Hello,

We run parcel rounds in new housing districts. Couriers now wait at every door, and we want to end that. Please design a driverless parcel vehicle with twelve lockers, which recipients open themselves at the kerb. We expect to take 200 a year.

It carries 200 kg in all, in parcels of up to 300 x 220 x 400 mm. It drives at 15 km/h and works seven hours on one charge. Our depots have 25 A chargers, and eight hours at night. Keep the traction voltage below 60 V DC. Fully laden, it must start and park on our 15 % depot ramp, turn between walls 7.5 m apart, and stand with 100 mm clear under it.

Gates and shutters limit it to 1.3 m wide, 2.4 m long and 2.1 m high, over everything that sticks out. Our transporter's lift takes 450 kg, so that is the limit empty.

It lives outdoors in sun, rain and road spray: IP54, please. It must notice people and kerbs right beside its wheels. A bystander must be able to stop it by hand, and it must stop by itself if it touches anything. When one dies in the street, our staff need to get the parcels out and push or tow it away. It carries a 440 x 140 mm registration plate at each end.

We aim at a works cost of 25,000 euros each, with no more than 250,000 euros of tooling. The builder is a special-vehicle firm with sheet-metal, tube, machining, welding, plastics and paint shops. It has the usual suppliers of castings, forgings, mouldings, extrusions, laminates, gears, wiring and electronics.

Regards,
Fleet purchasing

The designer's answer:

**What the rounds demand**

I size for 400 kg empty and 200 kg of parcels, so 600 kg on the road and 1.47 kN on each wheel. Bumps count as 2.5 g. With 2 % rolling resistance, the 15 % ramp asks for about 1.0 kN at the tyres. Level driving at 15 km/h takes 118 N x 4.17 m/s = 0.5 kW at the wheels. With losses and electronics I allow 900 W on average, or 6.3 kWh for seven hours.

**Twelve doors in 2.4 metres**

All doors on one side could always face the pavement. Six columns need at least 420 mm each (a 300 mm parcel plus hinge, latch and seal), which is 2.52 m: too long. Four rows of 290 mm on a floor at 578 mm, with 600 mm of roof and sensors above, reach 2.34 m: too high. So the lockers stand back to back, with three columns and two rows a side at a pitch of 480 mm. Half the doors then face the traffic, so the computer opens only those at the kerb, and turns the vehicle round for the others. It then stands against the traffic, and whether the districts' streets allow that must be checked. The battery hangs low between the axles. Electronics sit in a bay at each end.

The body is aluminium: 31.75 mm tube in 6061-T6 and sheet in 5052-H32. I estimate 65 kg for frame, lockers and doors. In steel of the same gauge that becomes about 190 kg, and the vehicle passes 450 kg.

**A steel frame under an aluminium body**

Two S355 box rails, 63.5 x 38.1 x 2 mm, run 1.82 m from end post to end post. Taking 4.9 kN spread over the 1.25 m wheelbase, the moment is 766 N m and the stress 57 MPa, or about 142 MPa in a bump. A cradle of 38.1 mm tube hangs below for the battery, and a folded steel deck above it holds the power units. The body floats on six rubber mounts with M10 bolts.

**Driving the rear wheels**

Two hub motors would each need about 118 N m for the ramp, with two inverters and two parking brakes. The cost aim favours one 2 kW motor with a differential. Two helical stages, 17:68 and 17:72, give 16.9:1.

- Ramp: 1.0 kN x 0.236 m = 236 N m needed, 320 N m available at peak. The rated 105 N m holds about 5 % continuously.
- Speed: 15 km/h is 169 rpm at the wheel and 2,860 rpm at the motor, which is rated for 3,000.
- Parking: the 25 N m motor brake holds 25 x 16.9 / 0.236 = 1.8 kN, against 0.9 kN on the ramp.

The gear case is the middle of a rigid axle. Independent rear wheels would need jointed drive shafts and a separately hung gearbox. The 50.8 x 3 mm axle tubes carry 1.47 kN x 135 mm = 199 N m between wheel and spring. That is 39 MPa standing and 98 MPa in a bump.

**Wheels that follow the road**

In front, equal wishbones 180 mm long carry each knuckle. At the rear, two trailing arms meet in one ball joint, a lateral rod holds the axle sideways, and a 19 mm anti-roll bar limits roll. Each wheel moves 40 mm up and down. The springs give about 28 N/mm at the wheel, so the payload lowers the vehicle by 490 / 28 = 18 mm. The full bump travel remains at that height.

**Steering on the spot**

Turning a braked tyre at standstill takes about 0.7 x 1.47 kN x 86 mm = 89 N m, from the 75 mm pivot offset and the tyre's width. At full lock, with the tie rods' slant, the levers are 55 and 107 mm, and the rack needs 2.5 kN. It has 2.6 kN at peak and 1.4 kN rated, so such moves must be short, and there is little to spare. More load in front, or a grip above about 0.73, stalls it. Before release it needs a stronger rack, or a controller that steers only while rolling. The wheels turn 32 degrees inside and 25 outside.

**Seeing the kerb**

The top lidar looks out over the turret's edge and meets the ground only about 6 m away (1,845 x 125 / 39). Raised to the height limit, it would still miss about 0.9 m of ground beside each flank. A near-range lidar therefore sits in a hood at each end, and one in a pod at each rear corner looks down the flank. Cameras and eight ultrasonic sensors complete the view.

**Doors that open with a pulse**

Each door is a folded 1.52 mm aluminium pan, 476 x 330 mm, on two pin hinges. A solenoid pulls 8 N on the latch pawl's 30 mm tail, and the door slams shut without power. A small child could be shut in, so each latch needs a release inside its locker, which a sliding parcel can't trip. That need is missed: how a pull gets through the lock channel to the pawl, and whether a small child finds and works it in the dark, has to be worked out and tried. A sheathed cable from every latch ends behind the tail hatch, so parcels come out of a dead vehicle.

**Processes for 200 a year**

- Large skins: 3 mm ASA, vacuum-formed. An injection mould for a shell a metre wide would eat much of the tooling budget. Nose and tail shells share one tool, as do their panels, and one arch panel serves all four wheels. Forming asks for 3 degrees of draft on the panels and generous radii.
- Hoods and pods: injection-moulded ASA, since they need rebates and side openings. Blisters, glare hoods and the controller's cover are moulded too. Visors and the fan's water trap are printed.
- Frames and brackets: sawn tube and laser-cut plate, welded.
- Gear case: A356, sand-cast with 2 degrees of draft, then milled on joint and pads.
- Gears: 16MnCr5, hobbed, case-hardened, and ground on their seats and bores.

**Bought units**

Battery (51.2 V, 140 Ah), motor with brake, inverter, steering rack, differential with half shafts, hydraulic brakes, wheels, dampers, latches, sensors and computer are bought.

**Leads and hoses**

The battery leads rise straight to the power box behind the side skirt. Motor leads hang in a drip loop between frame and axle. Brake hoses cross to the wheels in free bows. Leads to the end modules' cameras, lidars, displays and stop buttons have service loops, so they are plugged in before a module closes its bay.

**Building and servicing**

The frame is welded first. Front corners, steering, anti-roll bar and rear axle follow, then power units and battery. The welded lockers are lowered on to the mounts. Mast, end modules, side walls with their doors, roof and turret come next, and fascias, bumpers, skirts and wheels last. The tail panel is a hatch on four keyed locks. Behind it are fuses, computer, latch cables and the parking brake's release handle. A hatch in the locker floor gives access to the brake fluid and the service switch.

**Check against the brief**

The model below still lacks the release inside each locker and the contact strips. Both guard people, so no vehicle goes out without them.

- Size: met, 1,174 x 2,182 x 1,908 mm over pods, bumpers and cap screw. That leaves the contact strips 63 mm at each pod.
- Empty mass: estimated at 350 kg, and a sum over the pieces comes nearer 400. To be weighed.
- Payload 200 kg: in a bump the rails see 142 of 355 MPa at yield, and the axle tubes 98 of 235. The fatigue of their welds isn't shown and has to be worked out. To be tested on the road.
- Parcels: met. The doorway is 360 mm wide and 255 mm high under the stay's tab, and the locker 466 mm deep.
- 15 km/h: met on the straight. At full lock that speed gives 0.75 g, and I estimate tipping at 0.57 g, so the controller holds it to 10 km/h there, and to the same 0.33 g in wider bends.
- Seven hours: 7.2 kWh / 900 W = 8 h. The average power is to be tested. Frost and age may take 12 % of the capacity; if they take more, the battery must grow.
- Charging: met, 140 Ah / 25 A = 5.6 h. Below 60 V: met, 58.4 V full.
- Ramp: met by torque and brake for starting and parking in the dry. The climb takes over twice the rated torque, so the motor's time at that load must be checked against the ramp's length. Backing up, the rear tyres need a grip of about 0.4, to be tested in the wet.
- Turning: met, 6.5 m over the bumper's corner.
- Clearance: met, about 117 mm under the battery tray's screw heads, standing laden, less a few for the tyres' flattening.
- IP54: to be tested. The long door and bay seals are the weak point. Sun: how hot the bays get round the 120 W computer has to be worked out.
- Seeing beside the wheels: to be tested.
- Stopping by hand: two buttons at each end, all in one circuit, cut traction and steering and apply both brakes by wire. To be tested. Without those on the nose panel, a bystander in front would have only the bumper edge. They sit at 1,190 mm, since at the tail's 1,170 mm their nuts would run 13 mm into the window's pane.
- Stopping on touch: missed in part. A safety edge at each end does the same as the buttons, but nothing feels a touch on the flanks or above the bumpers. Contact strips in that circuit must cover flanks, pods and both ends above the bumpers. How far they stand out, yet let the doors swing and the sensors see, has to be worked out.
- Dead vehicle: with the key off, the brake release frees the wheels, and a tow eye lies behind each plate. On a slope nothing then holds it, so the release handle springs back when let go. A tow then goes nose first at walking pace, with a second person behind to hold the handle. Whether a hand can hold it that long is to be tested. Whether the front wheels follow a push or tow through the steering's 18:1 worm is to be tested. The latch cables are long, so the pull they need is to be tested.
- Plates: met, 440 x 140 mm at both ends.
- Cost: not costed. Shared forming tools, one motor and sawn tube serve it. Parts and tools must be priced against the 25,000 and 250,000 euros before release.

Three more weak spots remain. The half shafts are made to our drawing, so an outside shop must be found. The latch supplier must confirm the 8 N. A door opened beyond about 97 degrees is nudged back by its neighbour's edge when that one swings, so its stay rope must stop it sooner.

design.py (build123d, millimetres) builds the pieces and their assembly, and ends with product, the parts list, where each made piece names the folder of its shop programs. Its other words: bodies: what moves as one, the first standing still; joins: how the copies of a body hold; joints: a tree, each at 0 in the pose drawn; stops: copies that meet at the end of a range; loops: pins that close a linkage; couples: gears, screws, belts and cables; followers: pushed along until they touch; rolls: how it runs on the floor; springs: their two ends; cables: drawn only; order: each copy with the way it comes from, and how far; show: about six seconds of the product at work; along: threaded on before the wire is fixed; carries: the load of its use; yearly: how many are made in a year; spec: the ratings, loads, sizes and flows of such a product; drives: what moves each axis; tools: tool points with their payload; unit: two parts of one bought reducer or screw. Part 1 of 6:

FILE: design.py
"""Driverless parcel vehicle with twelve lockers. The nose looks to -y; +x is its left side."""

import functools
import math

from build123d import *


def tan(degrees):
    return math.tan(math.radians(degrees))


def polar(radius, degrees):
    return radius * math.cos(math.radians(degrees)), radius * math.sin(math.radians(degrees))


def beside(centre, radius, degrees):
    return tuple(a + b for a, b in zip(centre, polar(radius, degrees)))


def circle_of(radius, count, start=0):
    return [polar(radius, start + 360 * k / count) for k in range(count)]


def corners_of(u, v):
    return [(u, v), (-u, v), (-u, -v), (u, -v)]


# Wheels and axles
AXLE_Y = 625
TRACK_X = 425
TYRE_R, TYRE_W = 236, 120
TRAVEL = 40  # of each wheel, up and down

# Formed skins
WALL = 3
DRAFT = 3
EDGE_R = 5
HALF_W = 497
NOSE = 1030
CROWN_R = 1300
SHELL_RIM = 724
BELT, SHOULDER, EAVE, BROW, ROOF = 542, 1322, 1380, 1448, 1462
BROW_X, FLAT_X = 355, 300
RIDGE_X, RIDGE_Y, PILLAR_TIP = 417, 991, 1368
RECESS_X, RECESS_TOP, LEDGE_Y = 373, 1271, 950
LEDGE_OPENING_X, LEDGE_OPENING_TOP = 340, 1243
LEDGE_SCREWS = [(x, z) for x in (356, -356) for z in (590, 900, 1210)]
HOOD_OPENING = (130, 90, 1385)  # width, height, middle
SEAM = 3
PANEL_RIM, PANEL_FOOT = 955, 660
LAMP_ROW, CENTRE_PANEL_X, CENTRE_PANEL_RIM = 494, 153, 1003
LAMP_X, LAMP_D = 250, 116
LAMP_Z = (LAMP_ROW + PANEL_FOOT - SEAM) / 2
WINDOW = (560, 380, 962)  # width, height, middle
PANE_T, PANE_LAP = 2, 16
MATRIX = (480, 160, 900)
CAMERA_X, CAMERA_Z, CAMERA_VIEW = 125, 1072, (120, 105)
GLARE_DEPTH = 56
VISOR_W, VISOR_Z, VISOR_RISE, VISOR_REACH, VISOR_T = 150, 1123, 22, 28, 3
TAIL_WINDOW = (400, 120, CAMERA_Z)
SCREEN = (300, 200, 860)
STOP_X, STOP_Z, NOSE_STOP_Z, STOP_D = 280, 1170, 1190, 22  # at the nose they clear the window's pane
SOCKET_D = 50
KEY_Z = 715
BOSS_D = 19.05
BOSS_X = {"short": 322, "middle": 180, "long": 110}
PANEL_BOSSES = {"short": [(s, z) for s in (1, -1) for z in (700, 1225, 632)], "middle": [(1, 520), (-1, 520)], "long": [(1, LAMP_Z), (-1, LAMP_Z)]}
HATCH_LOCKS, LOCK_D, LOCK_SEAT = [(s * BOSS_X["short"], z) for s in (1, -1) for z in (730, 1195)], 12.5, 26  # the tail panel is the service hatch
FASCIA_NOSE, FASCIA_RIM, FASCIA_FOOT = 1036, 930, 151
LIP_NOSE, LIP_X, LIP_TOP, LIP_NOTCH = 1050, 368, 195, (43, 172)  # the notch: half width, floor
FASCIA_CREASE, FASCIA_PAD = 466, (130, 190, 206, 242)
PLINTH_Y = 1048
PLATE, PLATE_Z, PLATE_T = (440, 140), 325, 1.21
PLATE_SCREWS = [(x, PLATE_Z + z) for x in (100, -100) for z in (50, -50)]
TAG_W, TAG_FOOT = 220, 218
SONAR_X, SONAR_Z, SONAR_D = 252, 343, 20
FASCIA_BOSS_Z = 295
SKIRT_IN, SKIRT_OUT, SKIRT_FOOT = 467, 494, 125
TRIM_GAP = 0.1  # under a trimmed rim
TAG_Y = PLINTH_Y + TRIM_GAP / 2
ARCH_R, ARCH_Z, ARCH_HALF = 275, 245, 303
SKIRT_HALF = AXLE_Y - ARCH_HALF - 2
ARCH_SCREWS = [(250, 490), (-250, 490)]
ARCH_FOOT_Y, ARCH_FOOT_Z, ARCH_BOSS_D, ARCH_EAR_W = (ARCH_R + ARCH_HALF) / 2, 176, 15, 18  # a boss in the foot of each leg is screwed to an ear of blade or battery tray
SKIRT_SCREWS = [(270, 490), (-270, 490), (150, 165), (-150, 165)]
SKIRT_SONARS = [(260, 300), (-260, 300)]
BLADE_NOSE, BLADE_X, BLADE_T, BLADE_TOP = 1078, 492, 6.35, 150
TIER_R, TIER_TOP = (277, 146), (1716, 1806)
TIER_HOLE, TIER_SCREW_R = (200, 106), (116, 75)
ROOF_HOLE, ROOF_SCREW_R, ROOF_SEAM, SEAM_SEAL = 300, 175, 4, 6
CAP_R, CAP_RIM, CAP_TOP, CAP_T = 123, 1878, 1905, 1.9
LIDAR_D, LIDAR_H = 102, 78
HOOD_LIP, HOOD_VISOR, HOOD_RIDGE = (-1046, 1340), (-1070, 1437), (-852, 1518)
HOOD_PANE = (246, 86)
HOOD_WALL, HOOD_DRAW = 3.5, 15.5  # the mould opens so far forward of upright
POD_X, POD_Y, POD_Z = 462, 850, 1388
POD_PANE, POD_PANE_AT, POD_PANE_LEAN, POD_PANE_T, POD_PANE_LAP = (66, 42), (28, 73.3, 74), 13.6, 1.5, 5
POD_SPLIT, POD_SLANT = 117, 10  # of the seam between cup and cap
POD_SCREWS, POD_DRAINS = circle_of(20, 3, 180), [(36, 0), (0, 33), (0, -33)]
STALK_D, STALK_THREAD, STALK_BORE, STALK_TAIL = 30, 24, 17, 20  # the bore passes the lead's M12 plug
DOME_AT, DOME_TILT, DOME_D, DOME_BODY = (100, 86), 26, 60, 30  # the pod lidar: x and z of its dome's centre, and how far it looks down
DOME_SCREWS, POD_CAP_SCREWS = circle_of(20, 3, 90), [(20, 12), (20, -12)]
BLISTER_Y, BLISTER_TIP, BARREL_D = 240, (522, 1402, 1416), 24
BLISTER_BACK = 365  # its top ends here in a land, where it would run out to a feather edge on the roof
CORNER_R = 1.5  # inside, between the walls of mouldings
GATE_LAND = (8, 3)  # width and height, on the pod cap's inboard edge

# Chassis frame, of inch tube and gauge sheet
TUBE, TUBE_WALL, RAIL_H = 38.1, 2, 63.5
RAIL_X, RAIL_END, RAIL_Z = 151, 912, 426
RAIL_TOP = RAIL_Z + RAIL_H
CROSS_Y, CROSS_X = 728, 315
MOUNT_X, TAB_T = 360, 6.35
MOUNT_HOLE, MOUNT_SLEEVE, REBOUND_H, MOUNT_WASHER_T, MOUNT_SQUEEZE = 24, 16, 8, 3, 0.8
TAB_Z = RAIL_TOP + TUBE
LOW_Z = 125
LOW_TOP = LOW_Z + TUBE
CRADLE_Y, CRADLE_X = (-316, 196), 440
CRADLE_MID, CRADLE_GAP = sum(CRADLE_Y) / 2, CRADLE_Y[1] - CRADLE_Y[0] - TUBE
TRAY_T, TRAY_SCREW_X = 3.04, (-400, 0, 400)
TRAY_BACK, TRAY_RIM = CRADLE_Y[1] + 20, 185
DECK_Z, DECK_T, DECK_X = 392, 1.52, 404
DECK_FOLDS, DECK_RIB = (45, 25), (25.4, 12.7, 1.5)  # depth of the folds across and along; width, height and wall of the ribs
DECK_TOP = DECK_Z + DECK_T
TOWER_T, TOWER_HALF, TOWER_H = 3.04, 83, 298
RAIL_IN, RAIL_OUT = RAIL_X - TUBE / 2, RAIL_X + TUBE / 2
FOOT_T, DROP_TOP = 9.53, 470
DRAIN_D, RAIL_DRAIN_Y, POST_DRAIN_Y = 11, RAIL_END - 17, RAIL_END + 10  # under both ends of each rail; under each drop post, behind the bumper blade
BLADE_SCREWS = [(x, y) for x in (RAIL_X, -RAIL_X) for y in (-966, -990)]
BRACKET_WINDOW, BRACKET_CROP = (56, 76), [(235, 385), (345, 310), (345, 385)]  # they lighten the fascia bracket: in each leg, and off the idle corner of each wing
EAR_X, BLADE_RELIEF_X, BLADE_EAR_R = 420, 445, 10  # the ears for the arch panels: their inner edge on blade and tray, and on the blade the end of their relief and their bend
CLEVIS_LEG, CLEVIS_WALL, CLEVIS_EYE = 44.45, 3, 30
DOUBLER_T, DOUBLER_L = 6.35, 100
BRACKET_T = 3.04
HARNESS_BARS = [(-800, RAIL_Z + 3), (-560, RAIL_Z + 3), (360, 461), (570, 461)]  # y and z
TOW_EYE_Y, TOW_EYE_D, TOW_HOLE, TOW_WINDOW = 1010, 30, 83, (120, 64, PLATE_Z, 12)  # behind each number plate: the eye, the fascia's hole and its bracket's window

# Front suspension and steering
PIVOT_X, KINGPIN_X, BALL_RISE = 170, 350, 85
WISHBONE = KINGPIN_X - PIVOT_X
BOW_D, BOW_WALL, BOW_R, BOW_APEX = 19.05, 2, 60, 152
SLEEVE_D, SLEEVE_HALF, SPOT, SPOT_D = 38.1, 75, 3, 19.5
SHIM_T = 1  # chosen from 0.4 to 1.6, to suit the tower as welded and coated
BUSH_END = TOWER_HALF - TOWER_T - SHIM_T
BUSH_D, BUSH_W = 24, 31.6
BALL_SEAT, BALL_BODY, PLATE_THIN, PLATE_THICK = 23, 30, 6.35, 7.94
TAPER_D, TAPER_L, TAPER, SEAT_D, SEAT_FLANGE = 14, 13, 1 / 8, 18, 22.225  # the ball studs have the 1:8 taper of ISO 7803
SEAT_GRIP = 0.04  # of a taper seat in its reamed hole
KNUCKLE_FACE, KNUCKLE_R = -45, 10  # on the wheel's axis, from its middle
KNUCKLE_HALF, RIB_DEPTH = 26, 18
ARM_IN, ARM_BACK = 28, 105  # inner wheel 32 degrees, outer wheel 25
RACK_BACK, RACK_BALL_X, RACK_TRAVEL = 112, 165, 47
PINION_R, PINION_Y, WORM_RATIO = 8, 20.2, 18
RACK_PLATE_T, RACK_SCREWS = 4.76, corners_of(45, 24)
TIE_ROD = math.hypot(KINGPIN_X - ARM_IN - RACK_BALL_X, RACK_BACK - ARM_BACK)
FRONT_EYES = ((280, TYRE_R - BALL_RISE - BOW_D / 2 + CLEVIS_EYE), (RAIL_OUT + DOUBLER_T + CLEVIS_EYE, 458))  # x and z of the damper's ends

# Hubs and brakes, on the wheel's axis from its middle
HUB_BACK, HUB_FLANGE, HUB_NOSE, HUB_D = -38, (6, 16), 36, 66
STUD_R, PILOT_D = 50, 60
DISC_R, DISC_RING, DISC_FACE, PAD_GAP = 105, (-18, -10), 22, 0.6
RIM_R, RIM_SEAT, NUT_CONE = 152, 34, 22  # the wheel nuts seat in cones of 60 degrees
CALIPER_SCREWS = [(92, 28), (92, -28)]
TONE_Z, TONE_T, TONE_BORE, PICKUP_R = -36, 3.04, HUB_D - 0.08, 52

# Rear axle, from its middle
HELIX = 15
STAGES = ((1.5, 17, 68), (2, 17, 72))  # module, teeth of the pinion, teeth of the wheel
STAGE_X = ((32, 48), (-12, 12))
CENTRES = [m * (a + b) / 2 / math.cos(math.radians(HELIX)) for m, a, b in STAGES]
GEARING = [b / a for _, a, b in STAGES]
LAY = polar(CENTRES[1], 170)
INPUT = beside(LAY, CENTRES[0], 135)
CASE_ROOM = [((0, 0), 82), (LAY, 60), (INPUT, 58)]
CASE_IN, CASE_WALL, CASE_PAD, CASE_FLANGE, CASE_RIM = 50, 6, 80, 12, 21
CASE_STOCK, SPOT_FACE = 2.5, 1.5
CASE_SCREWS = [polar(95, a) for a in (-114, -70, -25, 25, 75)] + [(-30, 107), (-86, 122), beside(INPUT, 71, 135), beside(INPUT, 71, 215), beside(LAY, 73, 235)]
CASE_DOWELS = [polar(93, 0), (-82, -67)]
MOTOR_SCREWS = [beside(INPUT, 72, a) for a in (0, 90, 180, 270)]
K5, END_PLAY = 0.012, 0.2  # oversize of a bearing's seat on a shaft; room behind its outer ring
LAY_BORE, RING_BORE, KEYWAY_DEPTH = 25.02, 84, 3.3
FLANGE_SCREWS, RETAINER_SCREWS, RING_SCREWS = circle_of(42, 4, 45), circle_of(36, 4, 45), circle_of(51, 6)
CASE_CONE = ((83, 50), (50, 68))  # radius and level at its foot and top: it leads the axle's bending from the pad into the case's rim
PLUG_AT, PLUG_SEAT = {"filler": (-52, 52), "level": (63, -25), "drain": (0, -68)}, 65  # oil runs out of the level plug's hole when the lay wheel dips 8
AXLE_D, AXLE_WALL, AXLE_ENDS = 50.8, 3, (86, 325)
SADDLE_X, CHEEK_T, SADDLE_T = 290, 4.76, 12.7
REAR_BALL_Y = 250
REAR_BALL_Z = LOW_TOP - BALL_SEAT
ARM_WALL, ARM_ENDS = 3, ((34, 292), (324, 669))  # each arm runs on under the middle of its saddle
ARM_Z = REAR_BALL_Z - BOW_D / 2
SADDLE_FOOT = ARM_Z + TUBE + PLATE_THIN
REAR_SWING = 6.1  # degrees for the wheels' travel
REAR_EYES = ((AXLE_Y + 58, 228), (CROSS_Y, RAIL_TOP - CLEVIS_EYE))  # y and z of the damper's ends
ROD_Y, ROD_Z, ROD_ENDS = 760, SADDLE_FOOT - CLEVIS_EYE, (-SADDLE_X, RAIL_OUT - CLEVIS_EYE)  # level with the ball, so that the axle doesn't steer as the body rolls
HANGER_EYE = 18  # above the foot of the rod's hanger
BAR_D, BAR_R, BAR_X, BAR_END, BAR_Y, BAR_DROP = 19.05, 30, 238, 185, 840, 14  # anti-roll bar, 9 kN m a radian
BAR_Z, STRAP_SCREWS = RAIL_Z - BAR_DROP, [(0, 32), (0, -32)]
BAR_BUSH_W, COLLAR_W, LINK_BUSH_W, BAR_WASHER_T, BAR_TAP = 42, 12.7, 22, 2.5, 16
LINK_X, LINK_Y = BAR_END + LINK_BUSH_W / 2, AXLE_Y + AXLE_D / 2 + CLEVIS_EYE
SPRING_SEATS = (52, 34)  # from the lower and the upper eye
SEAT_T, LOCK_RING_D, LOCK_RING_T = 6, 58, 5  # the spring collar's flange, and the ring that is jammed under it
SPRING_D, SPRING_SPIGOT, EYE_D, EYE_W, TOP_EYE_W = 71, 49, 32, 22, 26  # the collar's thread passes over the damper's lower eye

# Body frame and lockers
BOX, BODY_X, BODY_Z, BODY_TOP = 31.75, 467, 544, 1308
BOX_X = BODY_X - BOX / 2
SILL_END = 900
THICK, MEDIUM, THIN, CEILING_T = 2.28, 1.9, 1.52, 1.21
FLOOR_Z = BODY_Z + BOX
FLOOR_TOP, CEILING_Z = FLOOR_Z + THICK, BODY_TOP - BOX - CEILING_T
LOCKER_END = CROSS_Y + BOX / 2
BULKHEAD_Y = LOCKER_END + THICK
SHELF_Z = 938
TAB_L, TAB_PLAY, TAB_X, TAB_Y = 30, 0.2, (120, 330), (-600, -120, 360)  # tabs and slots hold the sheets square, and are plug-welded from outside the lockers
FLOOR_HATCH, HATCH_LAP = (30, 380, -212, -108), 16  # over the brake fluid and the service switch
BAY_X, BAY_END = 374, 938
CARRIER_X, CARRIER_Y, CARRIER_Z = 382, LEDGE_Y - WALL, (500, 582, 1316)
FLANK_PAD, FLANK_PAD_Y, FLANK_PAD_Z = (19, 25, 2.3), 764, range(600, 1201, 150)  # length, height and thickness of the tape between a carrier's finger and the shell's flank
MODULE_SCREWS = [(x, z) for x in (408, -408) for z in (640, 1200)]
MAST_D, MAST_WALL, MAST_Y, MAST_SCREWS = 76.2, 3, 90, corners_of(70, 90)
MAST_PLATE_T, MAST_LEAD_Z = 4.76, 1350
LIDAR_Z = TIER_TOP[1] - WALL
BOW_Y = 560
POD_SHELF, POD_BRACKET_T, POD_LEAD_Z = 1300, 4.76, 1212

# Doors
DOOR_PITCH, DOOR_GAP, DOOR_FACE, DOOR_DEPTH = 480, 4, 495, 22
DOOR_W, DOOR_H = DOOR_PITCH - DOOR_GAP, 330
DOORS = [(y, SHELF_Z + z * (DOOR_H + DOOR_GAP) / 2) for z in (-1, 1) for y in (-DOOR_PITCH, 0, DOOR_PITCH)]
SILL_TOP, HEADER_FOOT = SHELF_Z - DOOR_H - 1.5 * DOOR_GAP, SHELF_Z + DOOR_H + 1.5 * DOOR_GAP
DOORWAY, SEAL_W, SEAL_WALL = (360, 268), 16, 1.5
SEAL_REACH = 38  # beyond the doorway, so that the ring takes in the striker's slot
STAY_EYES, STAY_Z, STAY_IN = (170, 200), (124, 128), 11  # on the door and on the wall: from the hinge, and high
WALL_FACE = BODY_X + THICK
HINGE_IN, HINGE_H, HINGE_SCREW, DOOR_OPEN = 7, 20, 25, 100
HINGE_PIN, HINGE_BUSH, BUSH_FLANGE = 5, 6, 0.5
HINGE_FOOT, HINGE_SCREW_Z, HINGE_PLATE_T = (9.5, 34), 12.5, 4.76  # the foot: thickness and height
PIVOT_TOP = DOOR_H / 2 - 2 * THIN
HINGE_Y, HINGE_Z = HINGE_IN - DOOR_W / 2, PIVOT_TOP - PLATE_THIN - BUSH_FLANGE - 0.3 - HINGE_H / 2
LATCH_Y, LATCH_SCREW_Z, LATCH_BACK, LATCH_HALF = 200, 32, 395, 13
LATCH_PORTS, LATCH_TOP, PORT_H = (428, 404), 38, 6  # x of plug and release cable, which leave upward
LATCH_COIL, LATCH_COIL_TOP = (28, 22, 42), -18  # the housing of the solenoid, a frame of 26 x 20 x 39, under the pawl's tail
CHANNEL_T, CHANNEL_W, CHANNEL_BACK, CHANNEL_SCREWS = 0.91, 43.5, LATCH_BACK - 2, [(446, 30), (408, -12)]
WIRE_WAY = (416, LATCH_Y + 14)  # x, and y from a door's middle, at which the lock channel passes shelf and ceiling
CLAW_AT, CLAW_TURN, PAWL_AT, PAWL_TURN = (450, 10), 45, (432, 25), 20  # x and z of their pins, and how far they swing
STRIKER_SEAT, STRIKER_T, STRIKER_SCREWS = DOOR_FACE - THIN - PLATE_THICK, 3, [(0, 16), (0, -16)]
SILL_REFLECTORS, HEADER_REFLECTORS = [-650, -390, -130, 130, 390, 650], [-640, 430, 640]
REFLECTOR_Z, REFLECTOR_T = (573, 1294), 0.5
UPRIGHT_Y, UPRIGHT_Z = 890, 1055
WALL_SCREWS = [(y, BODY_Z + BOX / 2) for y in SILL_REFLECTORS] + [(y, BODY_TOP - BOX / 2) for y in HEADER_REFLECTORS]

# Electrics, each box with its width, length, height, and where its middle stands
DECK_UNITS = {"Inverter": ((190, 150, 62), (285, 35)), "Contactor box": ((190, 110, 80), (285, -235)), "Converter": ((140, 110, 50), (0, 110)),
              "Backup battery": ((100, 150, 70), (-325, -205)), "Brake actuator": ((150, 150, 60), (20, -150)), "Steering relay": ((50, 50, 36), (-213, -235))}
TRAY_UNITS = {"Computer": ((280, 220, 90), (0, 30)), "Ethernet switch": ((130, 80, 32), (-150, 215)), "Router": ((130, 80, 32), (150, 215)), "Fuse box": ((170, 70, 45), (0, -205))}
PLUG_DEPTH, PLUG_H = 8, 16
RACK_TRAY, RACK_TRAY_Z, BOBBIN_H = (520, 520), 930, 20
BOBBINS = corners_of(225, 120)
BATTERY = (760, 460, 250)
BATTERY_SCREWS = corners_of(395, 180)
BATTERY_LEAD_Y, INLET_H = DECK_UNITS["Contactor box"][1][1], 48  # the battery's plug lies under the power box's inlet
BOARD, BOARD_R, BOARD_T, STANDOFF_H = (150, 100), 3, 1.6, 10
BOARD_HOLES = corners_of(70, 45)
LOCK_BOARD_AT, CONTROLLER_AT = [(200, 1060), (-200, 1060)], (-310, 25)
CONTROLLER_BOARD, CONTROLLER_SCREWS = (150, 130), corners_of(70, 60)
COVER, COVER_SHIFT, COVER_SCREWS, NOTCH = (176, 192, 46), -19, corners_of(100, 70), (68, 28)  # notch: half its width, and its height
ENTRY_WAYS = [(6.5 * (k - 9), 5 if k in (0, 11) else 4) for k in range(19)]  # place and diameter of the controller's leads
FAN_AT, SPEAKER_AT, RISER_X, RISER_Y = (-220, 828), (200, 850), 30, 785
GLAND_HOLE, SUPPLY_WAYS, SIGNAL_WAYS = 32, [((0, 0), 9), ((10, 0), 5)], [((-6, -6), 4), ((6, 6), 4), ((6, -6), 4)]  # place and diameter of each lead
TRAP, TRAP_WALL, TRAP_VANES, TRAP_SCREWS = (-64, 112, 62, 36), 2, 9, [(u, v) for u in (-40, 88) for v in (70, -70)]  # closed end, mouth, half width and depth, from the fan's middle
RELEASE_AT, RELEASE_LEVER_R = (-186, 815), 84  # the parking brake's hand release: its handle on the tail's carrier, and its lever on the brake
SHEATH_STOPS, SHEATH_STOP_D = [(s * x, z) for s in (1, -1) for z in (1050, 1090) for x in (265, 290, 315)], 2.5  # the latches' release cables: the wire passes the carrier, the sheath bears on it
LEAD_Z = LAMP_Z - 25
ANTENNA_R, SIDE_LEAD_Z = 218, 1405
ROOF_LEADS, ROOF_LEAD_D = [(400, BLISTER_Y), (-400, BLISTER_Y), *circle_of(ANTENNA_R, 4)], 22
LATCH_PLUGS, BUS_PLUGS = [(u, v) for v in (-40, 40) for u in (-40, 0, 40)], [(-66, 0), (66, 0)]  # on the lock board
CONTROLLER_PLUG_X = (-42, 0, 42)
CLEAT_AT, CLEAT_WAYS = (258, 205), ((228, 5), (254, 8), (282, 8), (310, 8), (206, 5))  # x and diameter of encoder lead, three phases and brake lead
CLINCH_HOLE = 8.7
PITCH = {3: 0.5, 4: 0.7, 5: 0.8, 6: 1, 8: 1.25, 10: 1.5, 12: 1.75, 20: 1.5, 24: 1.5}


# Shared ways of drawing

def both_sides(half):
    """The corners of a symmetric outline, from those of its right half."""
    return half + [(-c[0], *c[1:]) for c in reversed(half) if c[0]]


def frame(u0, u1, v0, v1, radius=0):
    return [(u0, v0, radius), (u1, v0, radius), (u1, v1, radius), (u0, v1, radius)]


def outline(corners, inset=0):
    """A closed outline through corners (u, v, radius), anticlockwise, moved in by inset."""
    points, moved = [Vector(c[0], c[1]) for c in corners], []
    for k, (p, c) in enumerate(zip(points, corners)):
        a, b = (p - points[k - 1]).normalized(), (points[(k + 1) % len(points)] - p).normalized()
        shift = (Vector(-a.Y, a.X) + Vector(-b.Y, b.X)) / (1 + a.dot(b))
        radius = c[2] - math.copysign(1, a.cross(b).Z) * inset if len(c) > 2 and c[2] else 0
        moved.append((p + shift * inset, radius))
    with BuildSketch() as sketch:
        Polygon(*[p for p, _ in moved], align=None)
        for p, radius in moved:
            if radius > 0:
                fillet(sketch.vertices().sort_by_distance(p)[0], radius)
    return sketch.sketch


def discs(points, diameter):
    with BuildSketch() as sketch:
        with Locations(*points):
            Circle(diameter / 2)
    return sketch.sketch


def level(z):
    return Plane.XY.offset(z)


def across(y):
    """The plane at y, with x across and z up; it faces the nose."""
    return Plane.XZ.offset(-y)


def along(x):
    """The plane at x, with y along and z up; it faces left."""
    return Plane.YZ.offset(x)


def cut(plane, sketch, depth):
    """Takes the sketch out of the part being built, from the plane forward by depth (backward if negative)."""
    extrude(plane * sketch, depth, dir=plane.z_dir, mode=Mode.SUBTRACT)


def pad(plane, sketch, depth):
    extrude(plane * sketch, depth, dir=plane.z_dir)


def spin(corners, mode=Mode.ADD):
    """Revolves a half section, corners (r, z, radius), about z in the part being built."""
    revolve(Plane.XZ * outline(corners), Axis.Z, mode=mode)


def blind(plane, points, diameter, depth):
    """Drilled holes with the drill's point, from the plane backward."""
    for u, v in points:
        section = outline([(0, -depth - 0.3 * diameter), (diameter / 2, -depth), (diameter / 2, 0), (0, 0)])
        place = plane.location * Pos(u, v)
        revolve(place * (Plane.XZ * section), Axis(place.position, plane.z_dir), mode=Mode.SUBTRACT)


def tapped(plane, points, size, depth):
    """Blind threads from the plane backward; the tap drill goes three pitches further."""
    blind(plane, points, size - PITCH[size], depth + 3 * PITCH[size])
    cut(plane, discs(points, size), -depth)


def drafted(corners, start, depth, angle, inset=0):
    """A block that rises from a plane with draft: it narrows if the angle is positive."""
    with BuildPart() as block:
        pad(start, outline(corners, inset), depth)
        draft([f for f in block.faces() if abs(f.normal_at().dot(start.z_dir)) < 0.5], start, angle)
    return block.part


def edges_between(part, one, other):
    """The edges of a part that lie on the skins of both bodies."""
    skins = one.shell(), other.shell()
    return [e for e in part.edges() if all(skin.distance_to(e @ 0.5) < 1e-4 for skin in skins)]


def keep_within(x0, x1, y0, y1, z0, z1):
    cut_to = Solid.make_box(x1 - x0, y1 - y0, z1 - z0, Plane((x0, y0, z0)))
    add(cut_to, mode=Mode.INTERSECT)


def box_section(width, height, wall):
    with BuildSketch() as sketch:
        RectangleRounded(width, height, wall + 1)
        RectangleRounded(width - 2 * wall, height - 2 * wall, 1, mode=Mode.SUBTRACT)
    return sketch.sketch


def ring(outside, bore):
    return discs([(0, 0)], outside) - discs([(0, 0)], bore)


def box_tube(length, width=TUBE, height=TUBE, holes=(), wall=TUBE_WALL):
    """A sawn length along z, about its middle. Holes (side, place along it, diameter) go through one wall."""
    with BuildPart() as tube:
        pad(level(-length / 2), box_section(width, height, wall), length)
        for side, z, diameter in holes:
            cut(Plane((side[0] * width / 2, side[1] * height / 2, z), z_dir=(*side, 0)), discs([(0, 0)], diameter), -wall - 1)
    return tube.part


def flat(sketch, thickness, *holes):
    """A cut plate on z = 0. Each of holes is (points, diameter) or a sketch."""
    with BuildPart() as plate:
        pad(Plane.XY, sketch, thickness)
        for hole in holes:
            cut(Plane.XY, discs(*hole) if isinstance(hole, tuple) else hole, thickness)
    return plate.part


def folded(path, thickness, radius=None):
    """The section of a bent sheet. Its one face follows the path; the metal lies to the left."""
    radius = radius or thickness
    points = [Vector(*p) for p in path]
    ways = [(b - a).normalized() for a, b in zip(points, points[1:])]
    near, far = [], []
    for p, a, b in zip(points, ways[:1] + ways, ways + ways[-1:]):
        q = p + (Vector(-a.Y, a.X) + Vector(-b.Y, b.X)) / (1 + a.dot(b)) * thickness
        turn = round(a.cross(b).Z, 6)
        near.append((p.X, p.Y, turn and radius + thickness * (turn > 0)))
        far.append((q.X, q.Y, turn and radius + thickness * (turn < 0)))
    return outline(near + far[::-1])


def turned(corners):
    with BuildPart() as body:
        spin(corners)
    return body.part


def hull(circles, grow=0):
    """The outline that a band takes round circles (centre, radius), listed anticlockwise."""
    circles = [(Vector(*c), r + grow) for c, r in circles]
    sides = []
    for (a, ra), (b, rb) in zip(circles, circles[1:] + circles[:1]):
        out = (b - a).normalized().rotate(Axis.Z, -math.degrees(math.acos((ra - rb) / (b - a).length)))
        sides.append((a + out * ra, b + out * rb))
    with BuildSketch() as sketch:
        with BuildLine():
            for (start, end), (following, _) in zip(sides, sides[1:] + sides[:1]):
                Line(start, end)
                TangentArc(end, following, tangent=end - start)
        make_face()
    return sketch.sketch


def teeth(module, count, helix=0, backlash=0.12):
    """Involute teeth of 20 degrees; one tooth is centred on +x."""
    slant = math.cos(math.radians(helix))
    pitch, pressure = module * count / 2 / slant, math.atan(tan(20) / slant)
    base, root, tip = pitch * math.cos(pressure), pitch - 1.25 * module, pitch + module
    involute = lambda angle: math.tan(angle) - angle
    half = lambda r: math.degrees(math.pi / 2 / count - backlash / 2 / pitch + involute(pressure) - involute(math.acos(min(base / r, 1))))
    low = max(base, root)
    with BuildSketch() as sketch:
        with BuildLine():
            for k in range(count):
                at = lambda r, side, step=0: polar(r, 360 * (k + step) / count + side * half(r))
                for side in (-1, 1):
                    ThreePointArc(at(low, side), at((2 * low + tip) / 3, side), at(tip, side))
                    if low > root:
                        Line(at(root, side), at(low, side))
                ThreePointArc(at(tip, -1), at(tip, 0), at(tip, 1))
                ThreePointArc(at(root, 1), at(root, 0, 0.5), at(root, -1, 1))
        make_face()
    return sketch.sketch


def tip_radius(module, count, helix=HELIX):
    return module * count / 2 / math.cos(math.radians(helix)) + module


def hob(module, count, start, end, helix=0):
    """Adds a toothed wheel between two levels to the part being built; a positive helix is right-handed."""
    twist = math.degrees((end - start) * tan(helix) / (tip_radius(module, count, helix) - module))
    face, length = (Rot(0, 0, -twist / 2) * teeth(module, count, helix)).face(), (0, 0, end - start)
    add(Pos(0, 0, start) * (Solid.extrude_linear_with_rotation(face, (0, 0, 0), length, twist) if helix else Solid.extrude(face, length)))


def keyseat(radius, width, depth, z, length):
    """A round-ended keyseat on the +x side of a shaft."""
    with BuildSketch() as slot:
        SlotOverall(length, width, rotation=90)
    cut(Plane((radius - depth, 0, z), x_dir=(0, 1, 0), z_dir=(1, 0, 0)), slot.sketch, depth + 1)


# Standard parts, from their designations

HEADS = {"ISO4762": {3: (5.5, 3), 4: (7, 4), 6: (10, 6), 8: (13, 8)}, "ISO4017": {8: (13, 5.3), 10: (16, 6.4)}, "ISO7380": {4: (7.6, 2.2), 6: (10.5, 3.3), 8: (14, 4.4)},
         "ISO7045": {3: (5.6, 2.4)}, "TAPPING": {4.2: (8, 3.5), 4.8: (9.1, 4)}}
NUTS = {"ISO7040 M10": (10, 16, 8.4, 11.4), "ISO7040 M12": (12, 18, 10.8, 14.4), "ISO4035 M12": (12, 18, 6, 6), "ISO4035 M20x1.5": (20, 30, 10, 10), "ISO4035 M24x1.5": (24, 36, 12, 12)}
BEARINGS = {"6203": (17, 24.4, 40, 12), "6204": (20, 28.6, 47, 14), "6205": (25, 33.6, 52, 15), "6007": (35, 43.6, 62, 14)}  # bore, inner ring, outside, width


def hexagon(flats):
    with BuildSketch() as sketch:
        RegularPolygon(flats / 2, 6, major_radius=False)
    return sketch.sketch


@functools.cache
def screw(designation):
    kind, size = designation.split()
    d, length = map(float, size.lstrip("M").split("x"))
    head, high = HEADS[kind][d]
    point = (0.5, 0.8 * d) if kind == "TAPPING" else (d / 2 - 0.5, 0.5)
    with BuildPart() as fastener:
        spin([(0, -length), (point[0], -length), (d / 2, point[1] - length), (d / 2, 0), (0, 0)])
        if kind == "ISO4017":
            pad(Plane.XY, hexagon(head), high)
        else:
            crest = (head / 2 - 0.4, high - 0.4) if kind == "ISO4762" else (0.3 * head, 0.35 * high)
            spin([(0, 0), (head / 2, 0), (head / 2, crest[1]), (crest[0], high), (0, high)])
            cut(level(high), hexagon(0.42 * head), -0.55 * high)
    return fastener.part


@functools.cache
def nut(designation):
    d, flats, body, high = NUTS[designation]
    with BuildPart() as fastener:
        pad(Plane.XY, hexagon(flats), body)
        if high > body:
            pad(level(body), discs([(0, 0)], flats - 1.5), high - body)
        cut(Plane.XY, discs([(0, 0)], d), 16)
    return fastener.part


def washer(outside, bore, thickness):
    return flat(ring(outside, bore), thickness)


def inner_ring(number):
    bore, middle, _, width = BEARINGS[number]
    return washer(middle, bore, width)


def outer_ring(number):
    _, middle, outside, width = BEARINGS[number]
    r0, r1 = middle / 2 + 0.1, outside / 2
    return turned([(r0, 0.3), (r1 - 3, 0.3), (r1 - 3, 0), (r1, 0), (r1, width), (r1 - 3, width), (r1 - 3, width - 0.3), (r0, width - 0.3)])


def key(width, height, length):
    with BuildPart() as bar:
        with BuildSketch():
            SlotOverall(length, width, rotation=90)
        extrude(amount=height)
    return bar.part


def rivet_nut(d, body):
    return turned([(d / 2, -1), (body / 2 + 2, -1), (body / 2 + 2, 0), (body / 2, 0), (body / 2, 1.6 * d), (d / 2, 1.6 * d)])


def make_clinch_nut():
    return turned([(3, -0.9), (4.35, -0.9), (4.35, 0), (5.5, 0), (5.5, 4), (3, 4)])


def lip_seal(bore, outside):
    """Its open side, which belongs toward the oil, faces +z."""
    return turned([(bore / 2, 2), (bore / 2 + 2, 0), (outside / 2, 0), (outside / 2, 7), (outside / 2 - 2, 7), (outside / 2 - 2, 2), (bore / 2 + 3, 2), (bore / 2 + 2, 6), (bore / 2, 5)])


# Skins. Each formed body is given for an inset: 0 is the outside, WALL the side on the tool.

def edge_radius(inset):
    return EDGE_R - 0.8 * inset


def crown(profile, inset=0):
    """What lies behind the curved nose, from its side view: corners (distance ahead, z, radius)."""
    corners = [(CROWN_R - NOSE + c[0], *c[1:]) for c in profile] + [(600, profile[-1][1]), (600, profile[0][1])]
    centre = (0, CROWN_R - NOSE, 0)
    side = Plane(centre, x_dir=(0, -1, 0), z_dir=(-1, 0, 0)).rotated((0, 0, -45))
    with BuildPart() as block:
        revolve(side * outline(corners, inset), Axis(centre, (0, 0, 1)), 90)
    return block.part


def on_crown(x, z, nose=NOSE):
    """The plane that touches the nose at x and z; it faces outward."""
    radius = CROWN_R - NOSE + nose
    ahead = math.sqrt(radius ** 2 - x ** 2)
    return Plane((x, CROWN_R - NOSE - ahead, z), x_dir=(ahead, x, 0), z_dir=(x, -ahead, 0))


BODY_SECTION = both_sides([(HALF_W, 60), (HALF_W, SHOULDER, 30), (BROW_X, BROW, 40), (FLAT_X, ROOF, 120)])


def pillar(side, inset, pointed):
    plan = [(384, -900), (384, -968), (RIDGE_X, -RIDGE_Y, 22), (474, -970, 70), (492, -880), (440, -870)]
    with BuildPart() as post:
        pad(level(70), outline(plan, inset), 1400)
        if pointed:
            for slope in (Vector(0.62, -0.25, 0.74), Vector(-0.4, -0.8, 0.42)):
                split(bisect_by=Plane(Vector(RIDGE_X, -965, PILLAR_TIP) - slope.normalized() * inset, z_dir=slope), keep=Keep.BOTTOM)
            fillet([e for e in post.edges() if e.bounding_box().min.Z > 1250 and (e @ 0.5).Y < -925 and (e @ 0.5).X > 390], edge_radius(inset))
        if side < 0:
            mirror(about=Plane.YZ, mode=Mode.REPLACE)
    return post.part


def end_body(face, recess, inset, pointed):
    """The body's section with draft, closed by a curved face, with a recess and the two pillars."""
    hull, core = (drafted(BODY_SECTION, across(20 - SHELL_RIM), 380, DRAFT - 1, inset + deeper - 20 * tan(DRAFT - 1)) for deeper in (0, 0.2))
    with BuildPart() as body:
        add(hull)
        add(face, mode=Mode.INTERSECT)
        fillet([e for e in edges_between(body.part, hull, face) if (e @ 0.5).Z > 100], 24 - inset)
        add(recess, mode=Mode.SUBTRACT)
        fillet(edges_between(body.part, recess, face), EDGE_R + 2 - 0.85 * inset)
        for side in (1, -1):
            post = pillar(side, inset, pointed) & core
            add(post)
            if pointed:
                fillet([e for e in edges_between(body.part, post, face) if abs((e @ 0.5).X) < RIDGE_X - 2], 4 + 0.8 * inset)
    return body.part


@functools.cache
def shell_body(inset):
    with BuildPart() as recess:
        add(drafted(frame(-RECESS_X, RECESS_X, 400, RECESS_TOP, 8), across(inset - LEDGE_Y), 120, 1 - DRAFT, -inset))
        fillet(recess.faces().sort_by(Axis.Y)[-1].edges(), 4 + 0.8 * inset)
    return end_body(crown([(NOSE, 0), (NOSE, EAVE, 50), (NOSE - 150, EAVE + 130)], inset), recess.part, inset, True)


def ledge_opening():
    return outline(frame(-LEDGE_OPENING_X, LEDGE_OPENING_X, BELT - 40, LEDGE_OPENING_TOP, 20))


def opening(width, height, z, radius, x=0):
    return outline(frame(x - width / 2, x + width / 2, z - height / 2, z + height / 2, radius))


@functools.cache
def make_nose_shell():
    with BuildPart() as shell:
        add(shell_body(0))
        add(shell_body(WALL), mode=Mode.SUBTRACT)
        keep_within(-600, 600, -1100, -SHELL_RIM, BELT, 1500)
        cut(across(10 - LEDGE_Y), ledge_opening(), 20)
        cut(across(10 - LEDGE_Y), discs(LEDGE_SCREWS, 5.5), 20)
        cut(across(10 - LEDGE_Y), opening(*HOOD_OPENING, 10), 100)
    return shell.part


def make_tail_shell():  # from the nose shell's tool
    with BuildPart() as shell:
        add(make_nose_shell())
        cut(level(SHOULDER), discs([(POD_X, -POD_Y), (-POD_X, -POD_Y)], STALK_D + 1), 60)
    return shell.part


def panel_body(x0, x1, z0, z1, rim, inset):
    block = drafted(frame(x0, x1, z0, z1, 9), across(10 - rim), 90, DRAFT, inset - 10 * tan(DRAFT))
    face = crown([(NOSE, 0), (NOSE, 1500)], inset)
    with BuildPart() as body:
        add(block)
        add(face, mode=Mode.INTERSECT)
        fillet(edges_between(body.part, block, face), edge_radius(inset))
    return body.part


MAIN_PANEL = (SEAM - RECESS_X, RECESS_X - SEAM, PANEL_FOOT, RECESS_TOP - 2, PANEL_RIM)
LAMP_PANEL = (CENTRE_PANEL_X + 2, RECESS_X - SEAM, LAMP_ROW, PANEL_FOOT - SEAM, PANEL_RIM)
CENTRE_PANEL = (-CENTRE_PANEL_X, CENTRE_PANEL_X, LAMP_ROW + 2, PANEL_FOOT - SEAM - 2, CENTRE_PANEL_RIM)


def panel(sizes, openings=()):
    with BuildPart() as tray:
        add(panel_body(*sizes, 0))
        add(panel_body(*sizes, WALL), mode=Mode.SUBTRACT)
        keep_within(-600, 600, -1100, -sizes[-1], 0, 1500)
        for sketch in openings:
            cut(across(-PANEL_RIM), sketch, 100)
    return tray.part


def make_nose_panel():
    with BuildPart() as tray:
        add(panel(MAIN_PANEL, [opening(*WINDOW, 40)]))
        for x in (STOP_X, -STOP_X):
            cut(on_crown(x, NOSE_STOP_Z).offset(2), discs([(0, 0)], STOP_D + 0.5), -8)
    return tray.part


def tail_panel_openings():
    return [opening(*TAIL_WINDOW, 30), opening(SCREEN[0] + 4, SCREEN[1] + 4, SCREEN[2], 12)]


def make_tail_panel():
    with BuildPart() as tray:
        add(panel(MAIN_PANEL, tail_panel_openings() + [discs(HATCH_LOCKS, LOCK_D + 0.5)]))
        for x, z in ((STOP_X, STOP_Z), (-STOP_X, STOP_Z), (0, KEY_Z)):
            cut(on_crown(x, z).offset(2), discs([(0, 0)], STOP_D + 0.5), -8)
    return tray.part


def make_panel_seal():
    """On the rim of nose or tail panel. It is squeezed by 2 against the ledge, and along its foot against the carrier."""
    rim = frame(*MAIN_PANEL[:4], 9)
    with BuildPart() as strip:
        pad(across(-PANEL_RIM), outline(rim, 0.5) - outline(rim, 7.5), LEDGE_Y - PANEL_RIM - 2)
        pad(across(-PANEL_RIM), outline(frame(-LEDGE_OPENING_X, LEDGE_OPENING_X, PANEL_FOOT + 0.5, PANEL_FOOT + 7.5)), CARRIER_Y - PANEL_RIM - 2)
    return strip.part


def make_lamp_panel():
    return panel(LAMP_PANEL, [discs([(LAMP_X, LAMP_Z)], LAMP_D + 2)])


def make_centre_panel():
    return panel(CENTRE_PANEL)


def make_socket_panel():
    return panel(CENTRE_PANEL, [discs([(0, LAMP_Z)], SOCKET_D + 1)])


def curved_sheet(width, height, z, behind, openings=()):
    """A sheet bent to the nose's curve, so far behind its outside."""
    outer = CROWN_R - behind
    half = math.degrees(math.asin(width / 2 / outer))
    centre = (0, CROWN_R - NOSE, 0)
    side = Plane(centre, x_dir=(0, -1, 0), z_dir=(-1, 0, 0)).rotated((0, 0, -half))
    with BuildPart() as sheet:
        revolve(side * outline(frame(outer - PANE_T, outer, z - height / 2, z + height / 2)), Axis(centre, (0, 0, 1)), 2 * half)
        for sketch in openings:
            cut(across(-PANEL_RIM), sketch, 100)
    return sheet.part


def make_nose_window():
    return curved_sheet(WINDOW[0] + 2 * PANE_LAP, WINDOW[1] + 2 * PANE_LAP, WINDOW[2], WALL + PANE_T)


MASK_VIEWS = [(x, CAMERA_Z, *CAMERA_VIEW, 12) for x in (CAMERA_X, -CAMERA_X)] + [(0, MATRIX[2], MATRIX[0] - 20, MATRIX[1] - 6, 6)]


def make_window_mask():
    return curved_sheet(WINDOW[0] + 2 * PANE_LAP, WINDOW[1] + 2 * PANE_LAP, WINDOW[2], WALL, [opening(w, h, z, r, x) for x, z, w, h, r in MASK_VIEWS])


def make_visor():
    """An arch that keeps rain off a camera's view; it stands on the mask, and z points outward."""
    half, radius = VISOR_W / 2, CROWN_R - WALL
    with BuildPart() as visor:
        with BuildSketch(level(-5)):
            with BuildLine():
                for lift in (0, VISOR_T):
                    ThreePointArc((-half, lift), (0, VISOR_RISE + lift), (half, lift))
                for x in (-half, half):
                    Line((x, 0), (x, VISOR_T))
            make_face()
        extrude(amount=VISOR_REACH + 5, dir=(0, 0, 1))
        for side in (1, -1):
            split(bisect_by=Plane((side * half, 0, 6), z_dir=(side * 0.6, 0, 1)), keep=Keep.BOTTOM)
        with Locations((0, 0, -radius)):
            Cylinder(radius, 100, rotation=(90, 0, 0), mode=Mode.SUBTRACT)
    return visor.part


def make_tail_window():
    return curved_sheet(TAIL_WINDOW[0] + 2 * PANE_LAP, TAIL_WINDOW[1] + 2 * PANE_LAP, TAIL_WINDOW[2], WALL)


def boss_end(kind):
    """Length and slope of a boss that stands on the carrier and is bonded behind a panel."""
    seat = on_crown(BOSS_X[kind], 0, NOSE - WALL)
    return -seat.origin.Y - (LEDGE_Y - WALL) - 0.05, math.degrees(math.asin(seat.z_dir.X))


def boss(length, slope, diameter=BOSS_D):
    with BuildPart() as rod:
        pad(Plane.XY, discs([(0, 0)], diameter), length + 10)
        split(bisect_by=Plane((0, 0, length), z_dir=(tan(slope), 0, 1)), keep=Keep.BOTTOM)
        blind(Plane.XY.reverse(), [(0, 0)], 3.7, 18)
    return rod.part


def make_short_boss():
    return boss(*boss_end("short"))


def make_middle_boss():
    return boss(*boss_end("middle"))


def make_long_boss():
    return boss(*boss_end("long"))


def make_hatch_boss():
    length, slope = boss_end("short")
    with BuildPart() as rod:
        pad(Plane.XY, ring(BOSS_D, 6.6), length + 10)
        blind(level(length + 10), [(0, 0)], LOCK_D, length + 10 - LOCK_SEAT)
        split(bisect_by=Plane((0, 0, length), z_dir=(tan(slope), 0, 1)), keep=Keep.BOTTOM)
    return rod.part


def make_hatch_lock():
    cone = lambda r: (r, LOCK_SEAT - 0.6 * (LOCK_D / 2 - r))
    with BuildPart() as lock:
        spin([(0, -8), (2.5, -8), (3, -7.5), cone(3), cone(6), (6, 40), (5.5, 40.5), (0, 40.5)])
        cut(level(40.5), ring(8, 5), -6)
    return lock.part


def raised(corners, face, inset):
    """A low pad on the fascia, closed by a face."""
    block = drafted(corners, across(-955), 110, DRAFT, inset - 80 * tan(DRAFT))
    with BuildPart() as body:
        add(block)
        add(face, mode=Mode.INTERSECT)
        fillet(edges_between(body.part, block, face), edge_radius(inset))
    return body.part


@functools.cache
def fascia_body(inset):
    notch = drafted(frame(-RECESS_X, RECESS_X, LAMP_ROW - SEAM, 700, 8), across(10 - FASCIA_RIM), 140, 1 - DRAFT, -inset)
    lip = both_sides([(LIP_X, 90, 12), (LIP_X, LIP_TOP, 12), (LIP_NOTCH[0] + 6, LIP_TOP, 10), (LIP_NOTCH[0] - 6, LIP_NOTCH[1], 8)])
    with BuildPart() as body:
        add(end_body(crown([(FASCIA_NOSE, 0), (FASCIA_NOSE, FASCIA_CREASE, 40), (NOSE, BELT - 10, 40), (NOSE, 1500)], inset), notch, inset, False))
        add(raised(lip, crown([(LIP_NOSE, 0), (LIP_NOSE, 1500)], inset), inset))
        add(raised(frame(*FASCIA_PAD, 10), crown([(FASCIA_NOSE + 6, 0), (FASCIA_NOSE + 6, 1500)], inset), inset))
        add(raised(frame(-205, 205, PLATE_Z - 66, PLATE_Z + 66, 12), Solid.make_box(600, 200, 600, Plane((-300, inset - PLINTH_Y, 0))), inset))
    return body.part


def make_fascia():
    with BuildPart() as fascia:
        add(fascia_body(0))
        add(fascia_body(WALL), mode=Mode.SUBTRACT)
        keep_within(-600, 600, -1100, -FASCIA_RIM, FASCIA_FOOT, BELT - 2)
        cut(across(10 - PLINTH_Y), discs(PLATE_SCREWS, 7), 20)
        cut(across(10 - PLINTH_Y), discs([(0, PLATE_Z)], TOW_HOLE), 20)
        for x in (SONAR_X, -SONAR_X):
            cut(on_crown(x, SONAR_Z, FASCIA_NOSE).offset(2), discs([(0, 0)], SONAR_D), -8)
    return fascia.part


def make_number_plate():
    with BuildPart() as plate:
        pad(Plane.XY, opening(*PLATE, PLATE_Z, 8), PLATE_T)
        cut(Plane.XY, discs(PLATE_SCREWS, 7), PLATE_T)
    return plate.part


def make_fleet_tag():
    with BuildPart() as tag:
        pad(Plane.XY, outline(frame(-TAG_W / 2, TAG_W / 2, TAG_FOOT, PLATE_Z + 62, 4)), PLATE_T)
        cut(Plane.XY, discs(PLATE_SCREWS, 7), PLATE_T)
    return tag.part

def round_body(half, inset):
    """A body of revolution about z, from the right half of its section."""
    with BuildPart() as body:
        revolve(split(Plane.XZ * outline(both_sides(half), inset), Plane.YZ, mode=Mode.PRIVATE), Axis.Z)
    return body.part


def skirt_body(corners, screws, inset):
    """A shallow tray along z, with a dimple down to its rim for each screw."""
    depth = SKIRT_OUT - SKIRT_IN
    with BuildPart() as body:
        add(drafted(corners, level(-5), depth + 5 - inset, DRAFT, inset - 5 * tan(DRAFT)))
        fillet(body.faces().sort_by(Axis.Z)[-1].edges(), EDGE_R - inset)
        with Locations(*screws):
            add(round_body([(11, WALL, 2), (18, depth + 9)], -inset), mode=Mode.SUBTRACT)
        fillet([e for e in body.edges().group_by(Axis.Z)[-1] if any(math.dist(p, tuple(e @ 0.5)[:2]) < 25 for p in screws)], edge_radius(inset))
    return body.part


def skirt(corners, screws, sonars=()):
    with BuildPart() as tray:
        add(skirt_body(corners, screws, 0))
        add(skirt_body(corners, screws, WALL), mode=Mode.SUBTRACT)
        split(bisect_by=level(TRIM_GAP))
        cut(Plane.XY, discs(screws, 6), 10)
        if sonars:
            cut(Plane.XY, discs(sonars, SONAR_D), 40)
    return tray.part


ARCH_OUTLINE = both_sides([(ARCH_R, ARCH_Z + ARCH_R, ARCH_R - 5), (ARCH_R, SKIRT_FOOT, 8), (ARCH_HALF, SKIRT_FOOT, 8), (ARCH_HALF, BELT - 2, 8)])
SKIRT_OUTLINE = frame(-SKIRT_HALF, SKIRT_HALF, SKIRT_FOOT, BELT - 2, 8)


def make_arch_panel():
    return skirt(ARCH_OUTLINE, ARCH_SCREWS)


def make_arch_boss():
    return boss(SKIRT_OUT - WALL - SKIRT_IN - TRIM_GAP / 2, 0, ARCH_BOSS_D)


def make_side_skirt():
    return skirt(SKIRT_OUTLINE, SKIRT_SCREWS, SKIRT_SONARS)


def blade_outline(inset=0, back=-FASCIA_RIM):
    radius, slope = CROWN_R - NOSE + BLADE_NOSE, 17
    apex = BLADE_NOSE + radius * (math.hypot(1, tan(slope)) - 1)
    return outline(both_sides([(0, -apex, radius), (BLADE_X, BLADE_X * tan(slope) - apex, 70), (BLADE_X, back)]), inset)


def make_safety_edge():
    with BuildPart() as edge:
        pad(level(-17), blade_outline(-13, -800), 34)
        fillet(edge.edges().filter_by(Plane.XY), 13)
        cut(level(-17), blade_outline(5, -700), 34)
        cut(level(-BLADE_T / 2), blade_outline(0, -700), BLADE_T)
        split(bisect_by=across(-FASCIA_RIM))
    return edge.part


@functools.cache
def roof_body(inset):
    with BuildPart() as body:
        pad(across(SHELL_RIM + 20), outline(BODY_SECTION, inset), 2 * SHELL_RIM + 40)
        split(bisect_by=level(SHOULDER + 20))
    return body.part


def make_roof():
    with BuildPart() as roof:
        add(roof_body(0))
        add(roof_body(WALL), mode=Mode.SUBTRACT)
        keep_within(-600, 600, ROOF_SEAM - SHELL_RIM, SHELL_RIM - ROOF_SEAM, EAVE, 1500)
        cut(level(ROOF), discs([(0, 0)], ROOF_HOLE), -10)
        cut(level(ROOF), discs(circle_of(ROOF_SCREW_R, 4, 45), 6), -10)
        cut(level(ROOF), discs(ROOF_LEADS, ROOF_LEAD_D), -80)
    return roof.part


TIER_HEIGHT = (TIER_TOP[0] - ROOF, TIER_TOP[1] - TIER_TOP[0])
TIER_SECTION = ([(TIER_R[0] + 1, -10), (253, 222, 30), (200, TIER_HEIGHT[0], 40)], [(TIER_R[1] + 2, -10), (125, TIER_HEIGHT[1], 10)])


def tier_body(tier, inset):
    return round_body([(TIER_SECTION[tier][0][0], -30)] + TIER_SECTION[tier], inset)


def turret_tier(tier):
    with BuildPart() as shell:
        add(tier_body(tier, 0))
        add(tier_body(tier, WALL), mode=Mode.SUBTRACT)
        split(bisect_by=level(3 * TRIM_GAP))
        cut(level(TIER_HEIGHT[tier]), discs([(0, 0)], TIER_HOLE[tier]), -10)
        cut(level(TIER_HEIGHT[tier]), discs(circle_of(TIER_SCREW_R[tier], 4, 45), 6), -10)
    return shell.part


def make_lower_turret_tier():
    return turret_tier(0)


def make_upper_turret_tier():
    return turret_tier(1)


def cap_body(inset):
    """Upside down, from its crown."""
    depth = CAP_TOP - CAP_RIM
    return round_body([(50, 0, 150), (CAP_R - 4, 13, 12), (CAP_R + 2, depth + 10)], inset)


def make_lidar_cap():
    depth = CAP_TOP - CAP_RIM
    with BuildPart() as cap:
        add(cap_body(0))
        add(cap_body(CAP_T), mode=Mode.SUBTRACT)
        spin([(0, depth + 3), (CAP_R - 14, depth + 3), (CAP_R + 10, depth - 3), (CAP_R + 10, 80), (0, 80)], Mode.SUBTRACT)
        cut(Plane.XY, discs([(0, 0)], 7), CAP_T)
    return cap.part


def hood_body(inset):
    back = HOOD_RIDGE[0] + (HOOD_RIDGE[1] - 1280) * tan(HOOD_DRAW + 2.5)
    side_view = [(HOOD_LIP[0], 1280), (back, 1280), (*HOOD_RIDGE, 14), (*HOOD_VISOR, 7), HOOD_LIP]
    with BuildPart() as body:
        pad(along(-160), outline(side_view, inset), 320)
        extrude(across(-700) * outline(both_sides([(145, 1270), (120, 1540)]), inset), 400, mode=Mode.INTERSECT)
        fillet([e for f in body.faces().sort_by(Axis.X)[::len(body.faces()) - 1] for e in f.edges() if (e @ 0.5).Z > 1290], 5 - inset)
    return body.part


HOOD_FOOT = Plane((0, HOOD_LIP[0], SHOULDER), x_dir=(1, 0, 0), z_dir=(0, -tan(HOOD_DRAW), 1))


def hood_face():
    """The plane of the hood's window, which leans out over the nose."""
    foot, top = Vector(0, *HOOD_LIP), Vector(0, *HOOD_VISOR)
    return Plane((foot + top) / 2, x_dir=(1, 0, 0), z_dir=Vector(1, 0, 0).cross(top - foot))


def hood_window_room(reach):
    """The window's opening with its rebate, and so much of the air ahead."""
    ahead = -HOOD_FOOT.y_dir
    with BuildPart() as room:
        extrude(hood_face().offset(-PANE_T) * opening(*HOOD_PANE, -1, 10), PANE_T + reach, dir=ahead)
        extrude(hood_face().offset(-HOOD_WALL) * opening(HOOD_PANE[0] - 16, HOOD_PANE[1] - 16, -1, 8), HOOD_WALL, dir=ahead)
    return room.part


def make_hood():
    """It stands on the plane of its foot."""
    upright = HOOD_FOOT.location.inverse()
    with BuildPart() as hood:
        add(upright * hood_body(0))
        for room in (hood_body(HOOD_WALL), shell_body(0), hood_window_room(1)):
            add(upright * room, mode=Mode.SUBTRACT)
        split(bisect_by=Plane.XY)
    return hood.part


def make_hood_seal():
    with BuildPart() as strip:
        add(hood_body(HOOD_WALL))
        add(shell_body(0), mode=Mode.SUBTRACT)
        keep_within(-200, 200, -1100, -1000, SHOULDER + 7, SHOULDER + 17)
    return strip.part


def make_seam_seal():
    """On the end shell's rim, where the roof squeezes it from 6 to 4; its ends are notched over the headers."""
    plane, face = across(SEAM_SEAL - SHELL_RIM), outline(BODY_SECTION, 0.3)
    with BuildPart() as strip:
        pad(plane, face - outline(BODY_SECTION, 10.3), SEAM_SEAL)
        cut(plane, outline(BODY_SECTION, WALL - 0.2) & outline(frame(-HALF_W, HALF_W, SHOULDER, EAVE + 18)), SEAM_SEAL)
        split(bisect_by=level(EAVE))
    return strip.part
